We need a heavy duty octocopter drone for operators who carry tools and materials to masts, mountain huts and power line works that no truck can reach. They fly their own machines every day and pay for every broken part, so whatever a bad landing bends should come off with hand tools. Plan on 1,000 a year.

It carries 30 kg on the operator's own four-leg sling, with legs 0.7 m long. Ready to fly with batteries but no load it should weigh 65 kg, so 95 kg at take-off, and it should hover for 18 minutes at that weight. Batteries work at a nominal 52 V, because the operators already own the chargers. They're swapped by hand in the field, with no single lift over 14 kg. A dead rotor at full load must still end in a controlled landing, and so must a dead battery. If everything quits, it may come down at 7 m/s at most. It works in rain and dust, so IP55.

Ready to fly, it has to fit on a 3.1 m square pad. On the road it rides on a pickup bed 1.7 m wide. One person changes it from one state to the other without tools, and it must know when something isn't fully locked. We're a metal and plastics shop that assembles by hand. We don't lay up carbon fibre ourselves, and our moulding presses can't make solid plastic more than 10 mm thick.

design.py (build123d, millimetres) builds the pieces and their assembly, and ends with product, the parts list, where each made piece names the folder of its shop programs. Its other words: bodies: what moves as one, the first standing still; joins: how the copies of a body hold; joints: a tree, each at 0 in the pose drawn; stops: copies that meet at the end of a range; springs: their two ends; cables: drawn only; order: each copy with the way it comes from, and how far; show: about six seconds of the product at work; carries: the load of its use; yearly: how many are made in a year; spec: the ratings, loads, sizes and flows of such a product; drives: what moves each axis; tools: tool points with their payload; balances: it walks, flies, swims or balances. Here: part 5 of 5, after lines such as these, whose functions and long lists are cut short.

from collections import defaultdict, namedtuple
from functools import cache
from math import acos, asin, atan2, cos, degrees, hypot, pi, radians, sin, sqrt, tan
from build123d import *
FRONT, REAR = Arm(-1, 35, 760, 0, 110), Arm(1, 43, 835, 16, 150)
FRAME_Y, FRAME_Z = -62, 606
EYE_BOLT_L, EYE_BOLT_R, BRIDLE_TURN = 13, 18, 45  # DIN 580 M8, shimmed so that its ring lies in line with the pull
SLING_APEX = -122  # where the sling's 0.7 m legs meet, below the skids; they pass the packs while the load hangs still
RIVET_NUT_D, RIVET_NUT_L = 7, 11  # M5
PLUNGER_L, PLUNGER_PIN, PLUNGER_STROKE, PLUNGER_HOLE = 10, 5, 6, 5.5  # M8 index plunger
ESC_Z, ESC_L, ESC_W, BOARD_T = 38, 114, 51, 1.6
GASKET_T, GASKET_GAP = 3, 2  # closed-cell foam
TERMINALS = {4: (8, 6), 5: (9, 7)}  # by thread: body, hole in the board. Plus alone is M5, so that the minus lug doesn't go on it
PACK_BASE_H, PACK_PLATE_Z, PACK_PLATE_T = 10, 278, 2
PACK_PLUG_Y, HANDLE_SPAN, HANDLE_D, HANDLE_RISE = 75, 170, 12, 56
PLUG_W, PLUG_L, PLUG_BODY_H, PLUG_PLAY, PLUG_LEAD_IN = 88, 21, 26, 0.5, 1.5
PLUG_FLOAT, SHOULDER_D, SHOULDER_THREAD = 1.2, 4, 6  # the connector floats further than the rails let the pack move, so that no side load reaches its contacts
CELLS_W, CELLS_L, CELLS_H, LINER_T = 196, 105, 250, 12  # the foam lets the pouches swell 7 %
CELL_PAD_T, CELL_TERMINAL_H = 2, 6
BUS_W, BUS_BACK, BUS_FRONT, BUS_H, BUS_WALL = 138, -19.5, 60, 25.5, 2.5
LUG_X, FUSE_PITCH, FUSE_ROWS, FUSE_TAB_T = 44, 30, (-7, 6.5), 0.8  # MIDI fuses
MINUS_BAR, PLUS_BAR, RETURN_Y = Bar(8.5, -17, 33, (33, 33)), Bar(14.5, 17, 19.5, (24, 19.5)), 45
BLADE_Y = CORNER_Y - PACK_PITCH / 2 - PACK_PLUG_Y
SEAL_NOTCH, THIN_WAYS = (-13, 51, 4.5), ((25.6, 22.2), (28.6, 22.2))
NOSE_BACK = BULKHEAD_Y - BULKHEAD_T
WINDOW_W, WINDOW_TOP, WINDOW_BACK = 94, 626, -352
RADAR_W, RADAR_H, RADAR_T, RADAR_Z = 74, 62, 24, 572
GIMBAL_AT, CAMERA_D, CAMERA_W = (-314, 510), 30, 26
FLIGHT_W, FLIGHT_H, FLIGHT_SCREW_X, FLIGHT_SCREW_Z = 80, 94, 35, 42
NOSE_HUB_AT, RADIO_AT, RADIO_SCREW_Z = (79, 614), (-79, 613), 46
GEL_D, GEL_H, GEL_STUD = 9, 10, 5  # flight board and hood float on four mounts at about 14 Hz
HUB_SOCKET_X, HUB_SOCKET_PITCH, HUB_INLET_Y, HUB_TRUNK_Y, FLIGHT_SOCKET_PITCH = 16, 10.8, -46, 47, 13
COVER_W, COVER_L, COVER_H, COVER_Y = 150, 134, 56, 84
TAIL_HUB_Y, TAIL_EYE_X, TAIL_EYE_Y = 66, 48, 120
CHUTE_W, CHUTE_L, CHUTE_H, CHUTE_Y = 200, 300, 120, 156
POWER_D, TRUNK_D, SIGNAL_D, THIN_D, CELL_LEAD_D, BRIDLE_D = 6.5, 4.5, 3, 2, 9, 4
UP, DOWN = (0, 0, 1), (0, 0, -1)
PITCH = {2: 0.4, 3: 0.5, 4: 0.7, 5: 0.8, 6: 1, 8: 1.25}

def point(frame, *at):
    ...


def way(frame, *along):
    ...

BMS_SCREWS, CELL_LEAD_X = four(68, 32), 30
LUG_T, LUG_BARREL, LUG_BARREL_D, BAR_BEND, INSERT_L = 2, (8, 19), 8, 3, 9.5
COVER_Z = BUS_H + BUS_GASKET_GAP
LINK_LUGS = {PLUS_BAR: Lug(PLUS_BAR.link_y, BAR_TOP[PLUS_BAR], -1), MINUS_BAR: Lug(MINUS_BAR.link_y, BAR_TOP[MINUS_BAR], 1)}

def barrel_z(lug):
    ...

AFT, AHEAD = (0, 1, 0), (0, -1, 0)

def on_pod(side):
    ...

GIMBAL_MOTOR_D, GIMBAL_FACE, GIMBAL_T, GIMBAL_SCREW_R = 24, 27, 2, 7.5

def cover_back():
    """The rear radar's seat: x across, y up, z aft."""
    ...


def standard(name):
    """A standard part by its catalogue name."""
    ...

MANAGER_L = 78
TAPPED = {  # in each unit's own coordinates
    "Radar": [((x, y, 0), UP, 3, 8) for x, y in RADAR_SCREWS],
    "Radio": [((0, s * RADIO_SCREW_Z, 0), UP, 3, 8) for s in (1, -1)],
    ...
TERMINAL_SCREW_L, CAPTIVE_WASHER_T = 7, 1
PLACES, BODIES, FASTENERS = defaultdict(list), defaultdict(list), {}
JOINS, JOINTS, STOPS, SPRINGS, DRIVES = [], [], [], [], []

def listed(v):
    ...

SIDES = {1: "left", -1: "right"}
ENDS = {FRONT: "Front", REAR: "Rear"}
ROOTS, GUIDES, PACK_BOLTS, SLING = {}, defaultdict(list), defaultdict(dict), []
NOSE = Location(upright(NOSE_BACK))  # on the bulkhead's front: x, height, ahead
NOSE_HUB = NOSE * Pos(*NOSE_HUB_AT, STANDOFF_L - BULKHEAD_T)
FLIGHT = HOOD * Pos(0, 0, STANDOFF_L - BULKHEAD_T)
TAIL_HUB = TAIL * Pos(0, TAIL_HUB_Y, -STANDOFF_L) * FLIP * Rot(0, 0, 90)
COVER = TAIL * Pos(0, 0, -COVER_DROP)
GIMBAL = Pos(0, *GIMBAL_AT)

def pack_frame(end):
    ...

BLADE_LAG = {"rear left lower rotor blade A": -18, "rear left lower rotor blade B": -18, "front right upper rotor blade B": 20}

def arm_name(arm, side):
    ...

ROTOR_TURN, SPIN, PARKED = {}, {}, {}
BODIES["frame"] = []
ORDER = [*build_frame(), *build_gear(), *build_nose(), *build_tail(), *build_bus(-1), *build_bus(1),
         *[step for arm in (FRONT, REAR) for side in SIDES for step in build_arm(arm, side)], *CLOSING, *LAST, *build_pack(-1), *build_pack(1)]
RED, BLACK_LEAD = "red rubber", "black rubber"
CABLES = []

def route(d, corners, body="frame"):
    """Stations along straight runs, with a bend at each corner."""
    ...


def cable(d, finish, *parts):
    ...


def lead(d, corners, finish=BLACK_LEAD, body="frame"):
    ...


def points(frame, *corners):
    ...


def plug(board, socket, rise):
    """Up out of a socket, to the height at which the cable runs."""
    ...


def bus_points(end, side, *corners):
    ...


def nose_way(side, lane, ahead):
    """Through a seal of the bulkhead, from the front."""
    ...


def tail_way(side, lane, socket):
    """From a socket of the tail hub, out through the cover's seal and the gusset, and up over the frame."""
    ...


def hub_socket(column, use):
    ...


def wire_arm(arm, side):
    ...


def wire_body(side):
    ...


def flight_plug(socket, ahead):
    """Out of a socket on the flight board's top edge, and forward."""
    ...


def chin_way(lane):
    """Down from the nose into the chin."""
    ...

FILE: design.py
def wire_units():
    lead(TRUNK_D, [*plug(NOSE_HUB, (0, HUB_TRUNK_Y), 42), *flight_plug("nose hub", 50)[::-1]])
    edge, z = -FLIGHT_W / 2, BOARD_T + 2.2
    lead(SIGNAL_D, [*points(FLIGHT, (edge + 1, 0, z), (edge - 13, 0, z), (edge - 13, 0, z + 22)), *points(NOSE * Pos(*RADIO_AT), (17, 36, 42), (17, 36, 16))])
    lead(SIGNAL_D, [*points(Location(on_pod(1)), (0, 6, -16), (0, 6, -28)), *points(Location(on_pod(-1)), (0, 6, -28), (0, 6, -16))])
    lead(SIGNAL_D, points(COVER, *[(s * TAIL_EYE_X, TAIL_EYE_Y - 6, z - COVER_H) for s, z in ((1, 16), (1, 28), (-1, 28), (-1, 16))]))
    lead(SIGNAL_D, [*plug(NOSE_HUB, hub_socket(-1, "radar"), 46), *points(NOSE, (0, RADAR_Z + 10, 56), (0, RADAR_Z + 10, NOSE_BACK - WINDOW_BACK))])
    lead(THIN_D, [*plug(NOSE_HUB, hub_socket(1, "gimbal"), 20), *chin_way("gimbal"), *points(GIMBAL, (GIMBAL_FACE - 3, 0, 30), (GIMBAL_FACE - 3, 0, GIMBAL_MOTOR_D / 2))])
    video = [*flight_plug("camera", 44), point(NOSE, 52, 600, 44), *chin_way("camera"), *points(GIMBAL, (GIMBAL_FACE + 20, 0, 0), (GIMBAL_FACE, 0, 0))]
    cable(THIN_D, BLACK_LEAD, route(THIN_D, video), [["camera", listed(point(GIMBAL, CAMERA_W / 2, 0, 0)), [-1, 0, 0]]])
    lead(SIGNAL_D, [*plug(TAIL_HUB, hub_socket(-1, "radar"), 20), *points(COVER * Location(cover_back()), (0, 10, -20), (0, 10, 0))])
    *rising, top, _ = tail_way(1, "middle", hub_socket(1, "compass or parachute"))
    lead(TRUNK_D, [*rising, top, Vector(CHUTE_W / 2 - 1, top.Y, top.Z)])
    for end in (-1, 1):
        for bar, lane, finish, pole, (y, z) in zip((PLUS_BAR, MINUS_BAR), ("plus", "minus"), (RED, BLACK_LEAD), (1, -1), THIN_WAYS):
            through = [(BUS_W / 2 + 10, y, z), (BUS_W / 2 - 9, y, z)]
            feed = [*through, (LUG_X + LUG_BARREL[0] + 1, bar.link_y, barrel_z(LINK_LUGS[bar]) + LUG_BARREL_D / 2 + 0.6)]
            data = [*through, (-pole, y, z - 2), (-pole, BLADE_Y, z - 2), (-pole, BLADE_Y, COVER_Z)]
            for side, (u, v), inside, colour in ((1, (0, HUB_INLET_Y), feed, finish), (-1, hub_socket(-1, "pack"), data, BLACK_LEAD)):
                socket = (u + pole * 1.25, v) if side > 0 else (u, v + pole)
                start = [*plug(NOSE_HUB, socket, 18 if side > 0 else 34), *nose_way(side, lane, 33 - 9 * side)] if end < 0 else tail_way(side, lane, socket)
                lead(THIN_D, start + bus_points(end, side, *inside), colour)


def wire_pack(end):
    """Flat copper braids of 50 mm2, and the data lead, reach the floating connector in a slack S."""
    deck = pack_frame(end) * Pos(0, 0, PACK_PLATE_Z + PACK_PLATE_T)
    cells = PACK_BASE_H + CELL_PAD_T + CELLS_H - PACK_PLATE_Z - PACK_PLATE_T

    def slack(x, finish):
        cable(SIGNAL_D, finish, [["frame", listed(point(deck, x, y, z)), listed(way(deck, *AFT))] for y, z in ((MANAGER_L / 2, 6), (PACK_PLUG_Y - PLUG_L / 2, 20))])

    for bar, finish, pole in ((PLUS_BAR, RED, 1), (MINUS_BAR, BLACK_LEAD, -1)):
        lead(CELL_LEAD_D, points(deck, (pole * CELL_LEAD_X, 0, cells + CELL_TERMINAL_H), (pole * CELL_LEAD_X, 0, 0)), finish)
        slack(-bar.blade_x, finish)
    slack(0, BLACK_LEAD)
    lead(6, points(deck, (0, 0, cells), (0, 0, 0)))  # balance, heater and thermistor leads


wire_pack(-1)
wire_pack(1)
for side in SIDES:
    wire_arm(FRONT, side)
    wire_arm(REAR, side)
    wire_body(side)
wire_units()

# ======== Pieces and product
BLACK, GRAPHITE = "#1c1c1e anodised", "#2c2d30 anodised"
BLACK_PAINT, GRAPHITE_PAINT = "#1c1c1e paint", "#2c2d30 paint"
BLACK_PLASTIC, GREY_PLASTIC, DARK_PLASTIC = "#1e1e20 plastic", "#9a9ba0 plastic", "#3c3d41 plastic"
AL, SHEET_AL, DIE_CAST, NYLON = "aluminium 6061-T6", "aluminium 5052-H32", "aluminium A380", "PA6-GF30"

MADE = {
    "Skid": (AL, BLACK), "Side brace": (AL, BLACK), "Cross brace": (AL, BLACK), "Leg socket": (AL, BLACK), "Foot pad": ("rubber EPDM", "black rubber"),
    **{f"{half} clamp {side}": (NYLON, BLACK_PLASTIC) for half in ("Inner", "Outer") for side in SIDES.values()},
    **{f"{end} root {side}": (AL, GRAPHITE) for end in ENDS.values() for side in SIDES.values()},
    "Crossbeam": (AL, GRAPHITE), "Side beam": (AL, GRAPHITE), "Cable duct": ("aluminium 6063-T6", "#55565a anodised"), "Aerial bracket": (AL, GRAPHITE), "Battery guide": (NYLON, DARK_PLASTIC),
    "Pack case": ("aluminium 6063-T6", "#4a4b4e anodised"), "Pack base": (DIE_CAST, "#3c3d41 paint"), "Pack plate": (SHEET_AL, GRAPHITE), "Pack head": ("PC-ABS V0", "#77787c plastic"),
    "Bus housing": ("PA6-GF30 V0", BLACK_PLASTIC), "Bus cover": ("PC V0", BLACK_PLASTIC), "Plus bar": ("copper", "silver"), "Minus bar": ("copper", "silver"),
    "Hinge fork": (AL, GRAPHITE), "Hinge sleeve": (AL, GRAPHITE), "Hinge pin": ("stainless steel 420", "stainless steel"), "Latch lever": ("aluminium 7075-T6", BLACK),
    "Latch spring": ("stainless steel 304", "stainless steel"), "Strap hook": (NYLON, BLACK_PLASTIC), "Strap lug": (NYLON, BLACK_PLASTIC),
    "Motor mount": (DIE_CAST, GRAPHITE_PAINT), "Controller lid": (DIE_CAST, GRAPHITE_PAINT), "Controller gasket": ("foam", "black foam"), "Controller board": ("FR4", "green"), "Tip cap": ("ASA", BLACK_PLASTIC),
    "Motor base": (DIE_CAST, BLACK_PAINT), "Motor bell": (DIE_CAST, "#3a3b3e paint"), "Motor shaft": ("stainless steel 420", "stainless steel"),
    "Hub plate": (AL, BLACK), "Outer plate": (AL, BLACK), "Pivot sleeve": ("stainless steel 303", "stainless steel"), "Blade clockwise": (NYLON, BLACK_PLASTIC), "Blade anticlockwise": (NYLON, BLACK_PLASTIC),
    "Bulkhead": (SHEET_AL, GRAPHITE), "Nose shell": ("ASA", GREY_PLASTIC), "Chin": ("ASA", BLACK_PLASTIC), "Avionics case": (DIE_CAST, "aluminium"), "Flight board": ("FR4", "green"), "Hub board": ("FR4", "green"),
    "Gimbal bracket": (SHEET_AL, BLACK), "Tail deck": (SHEET_AL, GRAPHITE), "Sling guard": (SHEET_AL, GRAPHITE), "Rear cover": ("ASA", DARK_PLASTIC),
    "Crossbeam spacer": ("stainless steel 304", "stainless steel"), "Side beam spacer": ("stainless steel 304", "stainless steel"), "Cell liner": ("foam", "black foam"),
    "Bearing spacer": (AL, "aluminium"), "Handle spacer": (AL, "aluminium"), "Duct grip": ("rubber EPDM", "black rubber"),
    "Battery guide mirrored": (NYLON, DARK_PLASTIC), "Bus gasket": ("foam", "black foam"), "Bus seal": ("rubber EPDM", "black rubber"), "Blade buffer": ("rubber EPDM", "black rubber"),
    "Cell pad": ("rubber EPDM", "black rubber"), "Heat spreader": ("aluminium 1050-H14", "aluminium"), "Root well": ("ASA", BLACK_PLASTIC), "Deck gusset": (SHEET_AL, GRAPHITE),
    **dict.fromkeys(("Phase seal", "Chin seal", "Tail seal"), ("rubber EPDM", "black rubber")), **dict.fromkeys(("Connector gasket", "Nose gasket", "Tail gasket"), ("foam", "black foam")),
}
ROTOR_MOTOR = "frameless brushless outrunner motor, stator 100 x 33, 28 magnets, 55 rpm/V, 52 V 4000 W"
GIMBAL_MOTOR = "sealed hollow-shaft brushless gimbal motor 24 x 14, 12 V 2 W, with driver and magnetic encoder"
INDEX_PLUNGER, PACK_LATCH = "index plunger M8, pin 5, stroke 6, with its own spring and rest position", "spring latch M8, bevelled bolt 5, stroke 6, with its own spring and rest position"
SAFETY_PLUNGER = "index plunger M8, pin 5, stroke 6, with its own spring of 5 to 12 N, without rest position"
BOUGHT = {  # what is ordered, material, finish, grams
    "Front stub": ("glass-faced carbon fibre tube 50 x 46, 235 long", "carbon fibre", BLACK_PLASTIC, 110), "Rear stub": ("glass-faced carbon fibre tube 50 x 46, 310 long", "carbon fibre", BLACK_PLASTIC, 145),
    "Arm tube": ("glass-faced carbon fibre tube 50 x 46, 586 long", "carbon fibre", BLACK_PLASTIC, 272), "Hinge bush": ("PTFE-lined flanged bush 12 x 14 x 17", "bronze", "bronze", 7),
    "Lock switch": ("inductive proximity switch 5 x 14, 12 V, range 1 mm on all metals", "stainless steel", "stainless steel", 3), "Grommet": ("slit three-hole cable seal 22", "rubber EPDM", "black rubber", 3),
    "Stop dowel": ("ISO 8734 hardened stainless dowel pin 8 x 70", "stainless steel", "stainless steel", 27), "Hinge liner": ("nylon conduit bush 25.4 x 30 x 9", "PA6", BLACK_PLASTIC, 2),
    "Eye bolt": ("DIN 580 eye bolt M8", "stainless steel", "stainless steel", 55), "Rivet nut": ("flush knurled rivet nut M5", "stainless steel", "stainless steel", 2),
    "Plunger body": (INDEX_PLUNGER, "stainless steel", "blackened steel", 5), "Plunger pin": (INDEX_PLUNGER, "stainless steel", "blackened steel", 6),
    "Safety plunger body": (SAFETY_PLUNGER, "stainless steel", "blackened steel", 5), "Safety plunger pin": (SAFETY_PLUNGER, "stainless steel", "blackened steel", 6),
    "Pack latch body": (PACK_LATCH, "stainless steel", "blackened steel", 5), "Pack latch bolt": (PACK_LATCH, "stainless steel", "blackened steel", 6),
    "Circlip": ("DIN 472 circlip 35 x 1.5", "stainless spring steel 301", "stainless steel", 3.5), "Bearing spring": ("wave spring for a 6003 bearing, 0.4 strip, 100 N at 2 high", "stainless spring steel 301", "stainless steel", 1),
    "Gel mount": ("silicone gel mount 9 x 10, M3 stud and M3 nut, 0.35 N/mm", "silicone", "grey rubber", 2), "Root seal": ("slit eight-hole cable seal 30 x 6", "rubber EPDM", "black rubber", 4),
    "Branch fuse": ("MIDI bolt-down fuse 100 A, 70 V", "copper", "tin", 5), "Data header": ("sealed four-pin data header, gold-plated", "PBT-GF30", BLACK_PLASTIC, 1.5),
    "Pack vent": ("flanged pressure vent 12, breathing membrane that bursts at 0.15 bar", "PBT-GF30", BLACK_PLASTIC, 1.5), "Switch seal": ("rubber bush 13.5 x 16", "rubber EPDM", "black rubber", 0.3),
    "Bulkhead seal": ("slit nine-hole cable seal 20", "rubber EPDM", "black rubber", 1.5), "Compass": ("potted three-axis compass module with CAN, 12 V 0.3 W", "PA6", BLACK_PLASTIC, 10),
    "Gimbal bush": ("rubber cable bush 3 x 6", "rubber EPDM", "black rubber", 0.1),
    "Sealing washer M3": ("bonded sealing washer M3", "rubber EPDM", "black rubber", 0.1), "Thermal pad": ("self-adhesive thermal gap pad 32 x 42 x 2", "silicone", "grey rubber", 7),
    "Stator": (ROTOR_MOTOR, "steel", "copper", 780), "Magnet ring": (ROTOR_MOTOR, "steel", "steel", 340),
    "Shaft washer": ("ISO 7093 large washer M8", "stainless steel", "stainless steel", 6), "Blade washer": ("PTFE thrust washer 12 x 28 x 1", "PTFE", "white plastic", 1),
    "Radar": ("sealed phased-array radar module with CAN, 12 V 6 W", "PC", "#4c4e54 plastic", 150), "Radio": ("2.4 and 5.8 GHz link radio module, 9 V 8 W", "aluminium", "aluminium", 110),
    "Satellite antenna": ("RTK helix antenna with M8 stud", "ASA", GREY_PLASTIC, 45), "Link antenna": ("dual-band link antenna, M6 base", "ASA", "#77787c plastic", 50),
    "Headlamp": ("sealed LED lamp 12 V 3 W", "PC", "#fff2d0 plastic", 20), "Landing lamp": ("sealed round LED lamp 12 V 3 W", "PC", "#fff2d0 plastic", 22),
    "Stereo camera": ("sealed fisheye camera module 22 with stereo link, depth processor and CAN, 12 V 2 W", "aluminium", BLACK, 14), "Pilot camera": ("sealed FPV camera module 1920 x 1440, 5 V 2 W", "aluminium", BLACK, 28),
    "Gimbal stator": (GIMBAL_MOTOR, "aluminium", BLACK, 12), "Gimbal rotor": (GIMBAL_MOTOR, "aluminium", BLACK, 12),
    "Parachute": ("ballistic parachute unit for 105 kg at 6 m/s, 300 x 200 x 120, with its own cell and trigger", "PC", DARK_PLASTIC, 2250),
    "Cell stack": ("lithium pouch cell stack 14S, 52.2 V 38 Ah, with 200 W heater film, thermostat and thermistor", "aluminium", "aluminium", 8650),
    "Battery manager": ("14S 400 A battery protection unit with fuse, current gauge, CAN and power switch", "aluminium", BLACK, 380),
    "Pack connector": ("float-mount two-pole blade connector 400 A, silver-plated, with four gold data contacts", "PBT-GF30", BLACK_PLASTIC, 100), "Pack handle": ("bow handle 170 x 62, M5", "aluminium", BLACK, 78),
    "Cable lug": ("crimp ring lug M5, 10 mm2", "copper", "tin", 4), "Phase lug": ("narrow crimp ring lug M4, 8 mm2", "copper", "tin", 1.5),
    "Plus lug": ("angled crimp ring lug M5, 10 mm2", "copper", "tin", 3), "Minus lug": ("angled crimp ring lug M4, 10 mm2", "copper", "tin", 3),
    **{f"Terminal M{m}": (f"solder-in screw terminal M{m}, 100 A", "brass", "tin", m / 3) for m in TERMINALS},
    **{f"Terminal screw M{m}": (f"button screw M{m} x 8 with captive spring washer", "stainless steel", "stainless steel", m - 2.5) for m in TERMINALS},
    "Face gap pad": ("film-faced thermal gap pad 190 x 250 x 1.5, 3 W/mK", "silicone", "grey rubber", 140), "End gap pad": ("film-faced thermal gap pad 94 x 250 x 1.5, 3 W/mK", "silicone", "grey rubber", 70),
    "Shoulder screw": ("low-head shoulder screw 4 x 4, M3", "stainless steel", "stainless steel", 1.8),
}


def thread(male, m, at, along, depth):
    return {"male": male, "d": m, "pitch": PITCH[m], "from": list(at), "to": listed(Vector(at) + Vector(along) * depth)}


PIECES = {name: {"folder": name.lower().replace(" ", "_"), "material": material, "finish": finish} for name, (material, finish) in MADE.items()}
PIECES |= {name: {"bought": what, "material": material, "finish": finish, "grams": grams} for name, (what, material, finish, grams) in BOUGHT.items()}
PIECES |= {name: {"bought": what, "finish": "#202022 zinc flake" if "screw" in name or "Locknut" in name else "brass" if "Insert" in name else "stainless steel"} for name, what in FASTENERS.items()}
PIECES |= {f"Bearing {part} ring": {"bought": "BEARING 6003"} for part in ("inner", "outer")}  # ordered as 6003-2RS C3, sealed on both sides
for name in ("Circlip", "Bearing spring"):
    PIECES[name]["flexible"] = True
for name, holes in TAPPED.items():
    PIECES[name]["threads"] = [thread(False, m, at, along, depth) for at, along, m, depth in holes]
for name, m, length in (("Satellite antenna", 8, 10), ("Eye bolt", 8, EYE_BOLT_L), *[(body, 8, PLUNGER_L) for body in ("Plunger body", "Safety plunger body", "Pack latch body")],
                        ("Gel mount", 3, GEL_STUD), *[(f"Terminal screw M{m}", m, TERMINAL_SCREW_L) for m in TERMINALS]):
    PIECES[name].setdefault("threads", []).append(thread(True, m, (0, 0, 0), DOWN, length))
PIECES["Shoulder screw"]["threads"] = [thread(True, 3, (0, 0, -PACK_PLATE_T - GASKET_GAP), DOWN, SHOULDER_THREAD)]
PIECES["Rivet nut"]["threads"] = [thread(False, 5, (0, 0, -4), DOWN, RIVET_NUT_L - 4)]


def make(piece):
    """The solid of a piece, by its name."""
    if piece in FASTENERS:
        return standard(FASTENERS[piece])
    return globals()["make_" + piece.lower().replace(" ", "_")]()


def copies(piece):
    solid = make(piece)
    return [at * solid for at in PLACES[piece]]


def show():
    parked = {joint: angle for moves in PARKED.values() for joint, angle in moves.items()}
    levers = {joint: parked.pop(joint) for joint in list(parked) if joint.endswith("latch")}
    run = {rotor: parked[rotor] + way_round * 1080 for rotor, way_round in SPIN.items()}
    folds = [{arm_name(arm, side) + " arm": arm.fold for side in SIDES} for arm in (REAR, FRONT)]
    return [{"move": {blade: -lag for blade, lag in BLADE_LAG.items()}, "seconds": 0.2}, {"move": run | {"camera": 80}, "seconds": 3.2, "steady": True},
            {"move": parked | run | {"camera": 0}, "seconds": 0.8}, {"move": levers, "seconds": 0.2}, *[{"move": fold, "seconds": 0.9} for fold in folds],
            {"move": dict.fromkeys(levers, 0), "seconds": 0.1}, {"move": {joint: 0 for joint in parked if joint.endswith("pin")}, "seconds": 0.2}]


if __name__ == "__main__":
    assembly = Compound(children=[
        *copies("Skid"),  # Skid
        *copies("Side brace"),  # Side brace
        *copies("Cross brace"),  # Cross brace
        *copies("Leg socket"),  # Leg socket
        *copies("Foot pad"),  # Foot pad
        *copies("Inner clamp left"),  # Inner clamp left
        *copies("Inner clamp right"),  # Inner clamp right
        *copies("Outer clamp left"),  # Outer clamp left
        *copies("Outer clamp right"),  # Outer clamp right
        *copies("Front root left"),  # Front root left
        *copies("Front root right"),  # Front root right
        *copies("Rear root left"),  # Rear root left
        *copies("Rear root right"),  # Rear root right
        *copies("Crossbeam"),  # Crossbeam
        *copies("Side beam"),  # Side beam
        *copies("Cable duct"),  # Cable duct
        *copies("Aerial bracket"),  # Aerial bracket
        *copies("Battery guide"),  # Battery guide
        *copies("Pack case"),  # Pack case
        *copies("Pack base"),  # Pack base
        *copies("Pack plate"),  # Pack plate
        *copies("Pack head"),  # Pack head
        *copies("Bus housing"),  # Bus housing
        *copies("Bus cover"),  # Bus cover
        *copies("Plus bar"),  # Plus bar
        *copies("Minus bar"),  # Minus bar
        *copies("Hinge fork"),  # Hinge fork
        *copies("Hinge sleeve"),  # Hinge sleeve
        *copies("Hinge pin"),  # Hinge pin
        *copies("Latch lever"),  # Latch lever
        *copies("Latch spring"),  # Latch spring
        *copies("Strap hook"),  # Strap hook
        *copies("Strap lug"),  # Strap lug
        *copies("Motor mount"),  # Motor mount
        *copies("Controller lid"),  # Controller lid
        *copies("Controller gasket"),  # Controller gasket
        *copies("Controller board"),  # Controller board
        *copies("Tip cap"),  # Tip cap
        *copies("Motor base"),  # Motor base
        *copies("Motor bell"),  # Motor bell
        *copies("Motor shaft"),  # Motor shaft
        *copies("Hub plate"),  # Hub plate
        *copies("Outer plate"),  # Outer plate
        *copies("Pivot sleeve"),  # Pivot sleeve
        *copies("Blade clockwise"),  # Blade clockwise
        *copies("Blade anticlockwise"),  # Blade anticlockwise
        *copies("Bulkhead"),  # Bulkhead
        *copies("Nose shell"),  # Nose shell
        *copies("Chin"),  # Chin
        *copies("Avionics case"),  # Avionics case
        *copies("Flight board"),  # Flight board
        *copies("Hub board"),  # Hub board
        *copies("Gimbal bracket"),  # Gimbal bracket
        *copies("Tail deck"),  # Tail deck
        *copies("Rear cover"),  # Rear cover
        *copies("Crossbeam spacer"),  # Crossbeam spacer
        *copies("Side beam spacer"),  # Side beam spacer
        *copies("Cell liner"),  # Cell liner
        *copies("Bearing spacer"),  # Bearing spacer
        *copies("Handle spacer"),  # Handle spacer
        *copies("Duct grip"),  # Duct grip
        *copies("Battery guide mirrored"),  # Battery guide mirrored
        *copies("Bus gasket"),  # Bus gasket
        *copies("Bus seal"),  # Bus seal
        *copies("Blade buffer"),  # Blade buffer
        *copies("Cell pad"),  # Cell pad
        *copies("Heat spreader"),  # Heat spreader
        *copies("Root well"),  # Root well
        *copies("Deck gusset"),  # Deck gusset
        *copies("Sling guard"),  # Sling guard
        *copies("Phase seal"),  # Phase seal
        *copies("Chin seal"),  # Chin seal
        *copies("Tail seal"),  # Tail seal
        *copies("Connector gasket"),  # Connector gasket
        *copies("Nose gasket"),  # Nose gasket
        *copies("Tail gasket"),  # Tail gasket
        *copies("Front stub"),  # Front stub
        *copies("Rear stub"),  # Rear stub
        *copies("Arm tube"),  # Arm tube
        *copies("Hinge bush"),  # Hinge bush
        *copies("Lock switch"),  # Lock switch
        *copies("Grommet"),  # Grommet
        *copies("Stop dowel"),  # Stop dowel
        *copies("Hinge liner"),  # Hinge liner
        *copies("Eye bolt"),  # Eye bolt
        *copies("Rivet nut"),  # Rivet nut
        *copies("Plunger body"),  # Plunger body
        *copies("Plunger pin"),  # Plunger pin
        *copies("Safety plunger body"),  # Safety plunger body
        *copies("Safety plunger pin"),  # Safety plunger pin
        *copies("Pack latch body"),  # Pack latch body
        *copies("Pack latch bolt"),  # Pack latch bolt
        *copies("Circlip"),  # Circlip
        *copies("Bearing spring"),  # Bearing spring
        *copies("Gel mount"),  # Gel mount
        *copies("Root seal"),  # Root seal
        *copies("Branch fuse"),  # Branch fuse
        *copies("Data header"),  # Data header
        *copies("Pack vent"),  # Pack vent
        *copies("Switch seal"),  # Switch seal
        *copies("Bulkhead seal"),  # Bulkhead seal
        *copies("Compass"),  # Compass
        *copies("Gimbal bush"),  # Gimbal bush
        *copies("Sealing washer M3"),  # Sealing washer M3
        *copies("Thermal pad"),  # Thermal pad
        *copies("Stator"),  # Stator
        *copies("Magnet ring"),  # Magnet ring
        *copies("Shaft washer"),  # Shaft washer
        *copies("Blade washer"),  # Blade washer
        *copies("Radar"),  # Radar
        *copies("Radio"),  # Radio
        *copies("Satellite antenna"),  # Satellite antenna
        *copies("Link antenna"),  # Link antenna
        *copies("Headlamp"),  # Headlamp
        *copies("Landing lamp"),  # Landing lamp
        *copies("Stereo camera"),  # Stereo camera
        *copies("Pilot camera"),  # Pilot camera
        *copies("Gimbal stator"),  # Gimbal stator
        *copies("Gimbal rotor"),  # Gimbal rotor
        *copies("Parachute"),  # Parachute
        *copies("Cell stack"),  # Cell stack
        *copies("Battery manager"),  # Battery manager
        *copies("Pack connector"),  # Pack connector
        *copies("Pack handle"),  # Pack handle
        *copies("Cable lug"),  # Cable lug
        *copies("Phase lug"),  # Phase lug
        *copies("Plus lug"),  # Plus lug
        *copies("Minus lug"),  # Minus lug
        *copies("Terminal M4"),  # Terminal M4
        *copies("Terminal M5"),  # Terminal M5
        *copies("Terminal screw M4"),  # Terminal screw M4
        *copies("Terminal screw M5"),  # Terminal screw M5
        *copies("Face gap pad"),  # Face gap pad
        *copies("End gap pad"),  # End gap pad
        *copies("Shoulder screw"),  # Shoulder screw
        *copies("Button screw M5x12"),  # Button screw M5x12
        *copies("Cap screw M5x16"),  # Cap screw M5x16
        *copies("Button screw M6x16"),  # Button screw M6x16
        *copies("Washer M5"),  # Washer M5
        *copies("Button screw M5x45"),  # Button screw M5x45
        *copies("Locknut M5"),  # Locknut M5
        *copies("Washer M4"),  # Washer M4
        *copies("Button screw M4x16"),  # Button screw M4x16
        *copies("Locknut M4"),  # Locknut M4
        *copies("Cap screw M5x14"),  # Cap screw M5x14
        *copies("Button screw M4x40"),  # Button screw M4x40
        *copies("Standoff M3x8"),  # Standoff M3x8
        *copies("Clinch nut M4"),  # Clinch nut M4
        *copies("Button screw M3x6"),  # Button screw M3x6
        *copies("Button screw M3x8"),  # Button screw M3x8
        *copies("Cap screw M3x18"),  # Cap screw M3x18
        *copies("Button screw M4x10"),  # Button screw M4x10
        *copies("Button screw M4x8"),  # Button screw M4x8
        *copies("Button screw M4x12"),  # Button screw M4x12
        *copies("Cap screw M5x55"),  # Cap screw M5x55
        *copies("Insert M5x9.5"),  # Insert M5x9.5
        *copies("Clinch nut M5"),  # Clinch nut M5
        *copies("Tapping screw 2.9x9.5"),  # Tapping screw 2.9x9.5
        *copies("Wave washer M5"),  # Wave washer M5
        *copies("Button screw M5x10"),  # Button screw M5x10
        *copies("Dowel 6x36"),  # Dowel 6x36
        *copies("Set screw M6x12"),  # Set screw M6x12
        *copies("Cap screw M4x25"),  # Cap screw M4x25
        *copies("Button screw M5x20"),  # Button screw M5x20
        *copies("Cap screw M3x25"),  # Cap screw M3x25
        *copies("Button screw M8x16"),  # Button screw M8x16
        *copies("Cap screw M6x30"),  # Cap screw M6x30
        *copies("Wave washer M12"),  # Wave washer M12
        *copies("Button screw M8x35"),  # Button screw M8x35
        *copies("Locknut M8"),  # Locknut M8
        *copies("Washer M8"),  # Washer M8
        *copies("Tapping screw 4.2x16"),  # Tapping screw 4.2x16
        *copies("Tapping screw 4.2x19"),  # Tapping screw 4.2x19
        *copies("Bearing inner ring"),  # Bearing inner ring
        *copies("Bearing outer ring"),  # Bearing outer ring
    ])

product = {
    "name": "Heavy-lift coaxial octocopter",
    "yearly": 1000,
    "pieces": PIECES,
    "bodies": dict(BODIES),
    "joins": JOINS,
    "joints": sorted(JOINTS, key=lambda j: ("rotor" in j["name"]) + ("blade" in j["name"])),
    "stops": STOPS,
    "springs": SPRINGS,
    "drives": DRIVES,
    "tools": [{"on": SLING[0], "at": [0, FRAME_Y, SLING_APEX], "payload_kg": 30}],  # where the four legs of the user's sling meet
    "carries": [{"on": SLING, "newtons": 300}],
    "balances": True,
    "cables": CABLES,
    "order": ORDER,
    "show": show(),
    "spec": {"grams": 65000, "volts": 52, "watts": 13200, "run_hours": 0.3, "hot": {"Cell stack-1": 45, "Cell stack-2": 45},
             "ip": 55,  # packs, bus housings, controllers, nose and tail have gaskets and cable seals; what hangs outside them is bought sealed
             "loads": [{"on": f"Motor mount-{k}", "newtons": 410, "way": [0, 0, 1]} for k in (1, 5)]},  # an arm's lift at full throttle on full packs
}
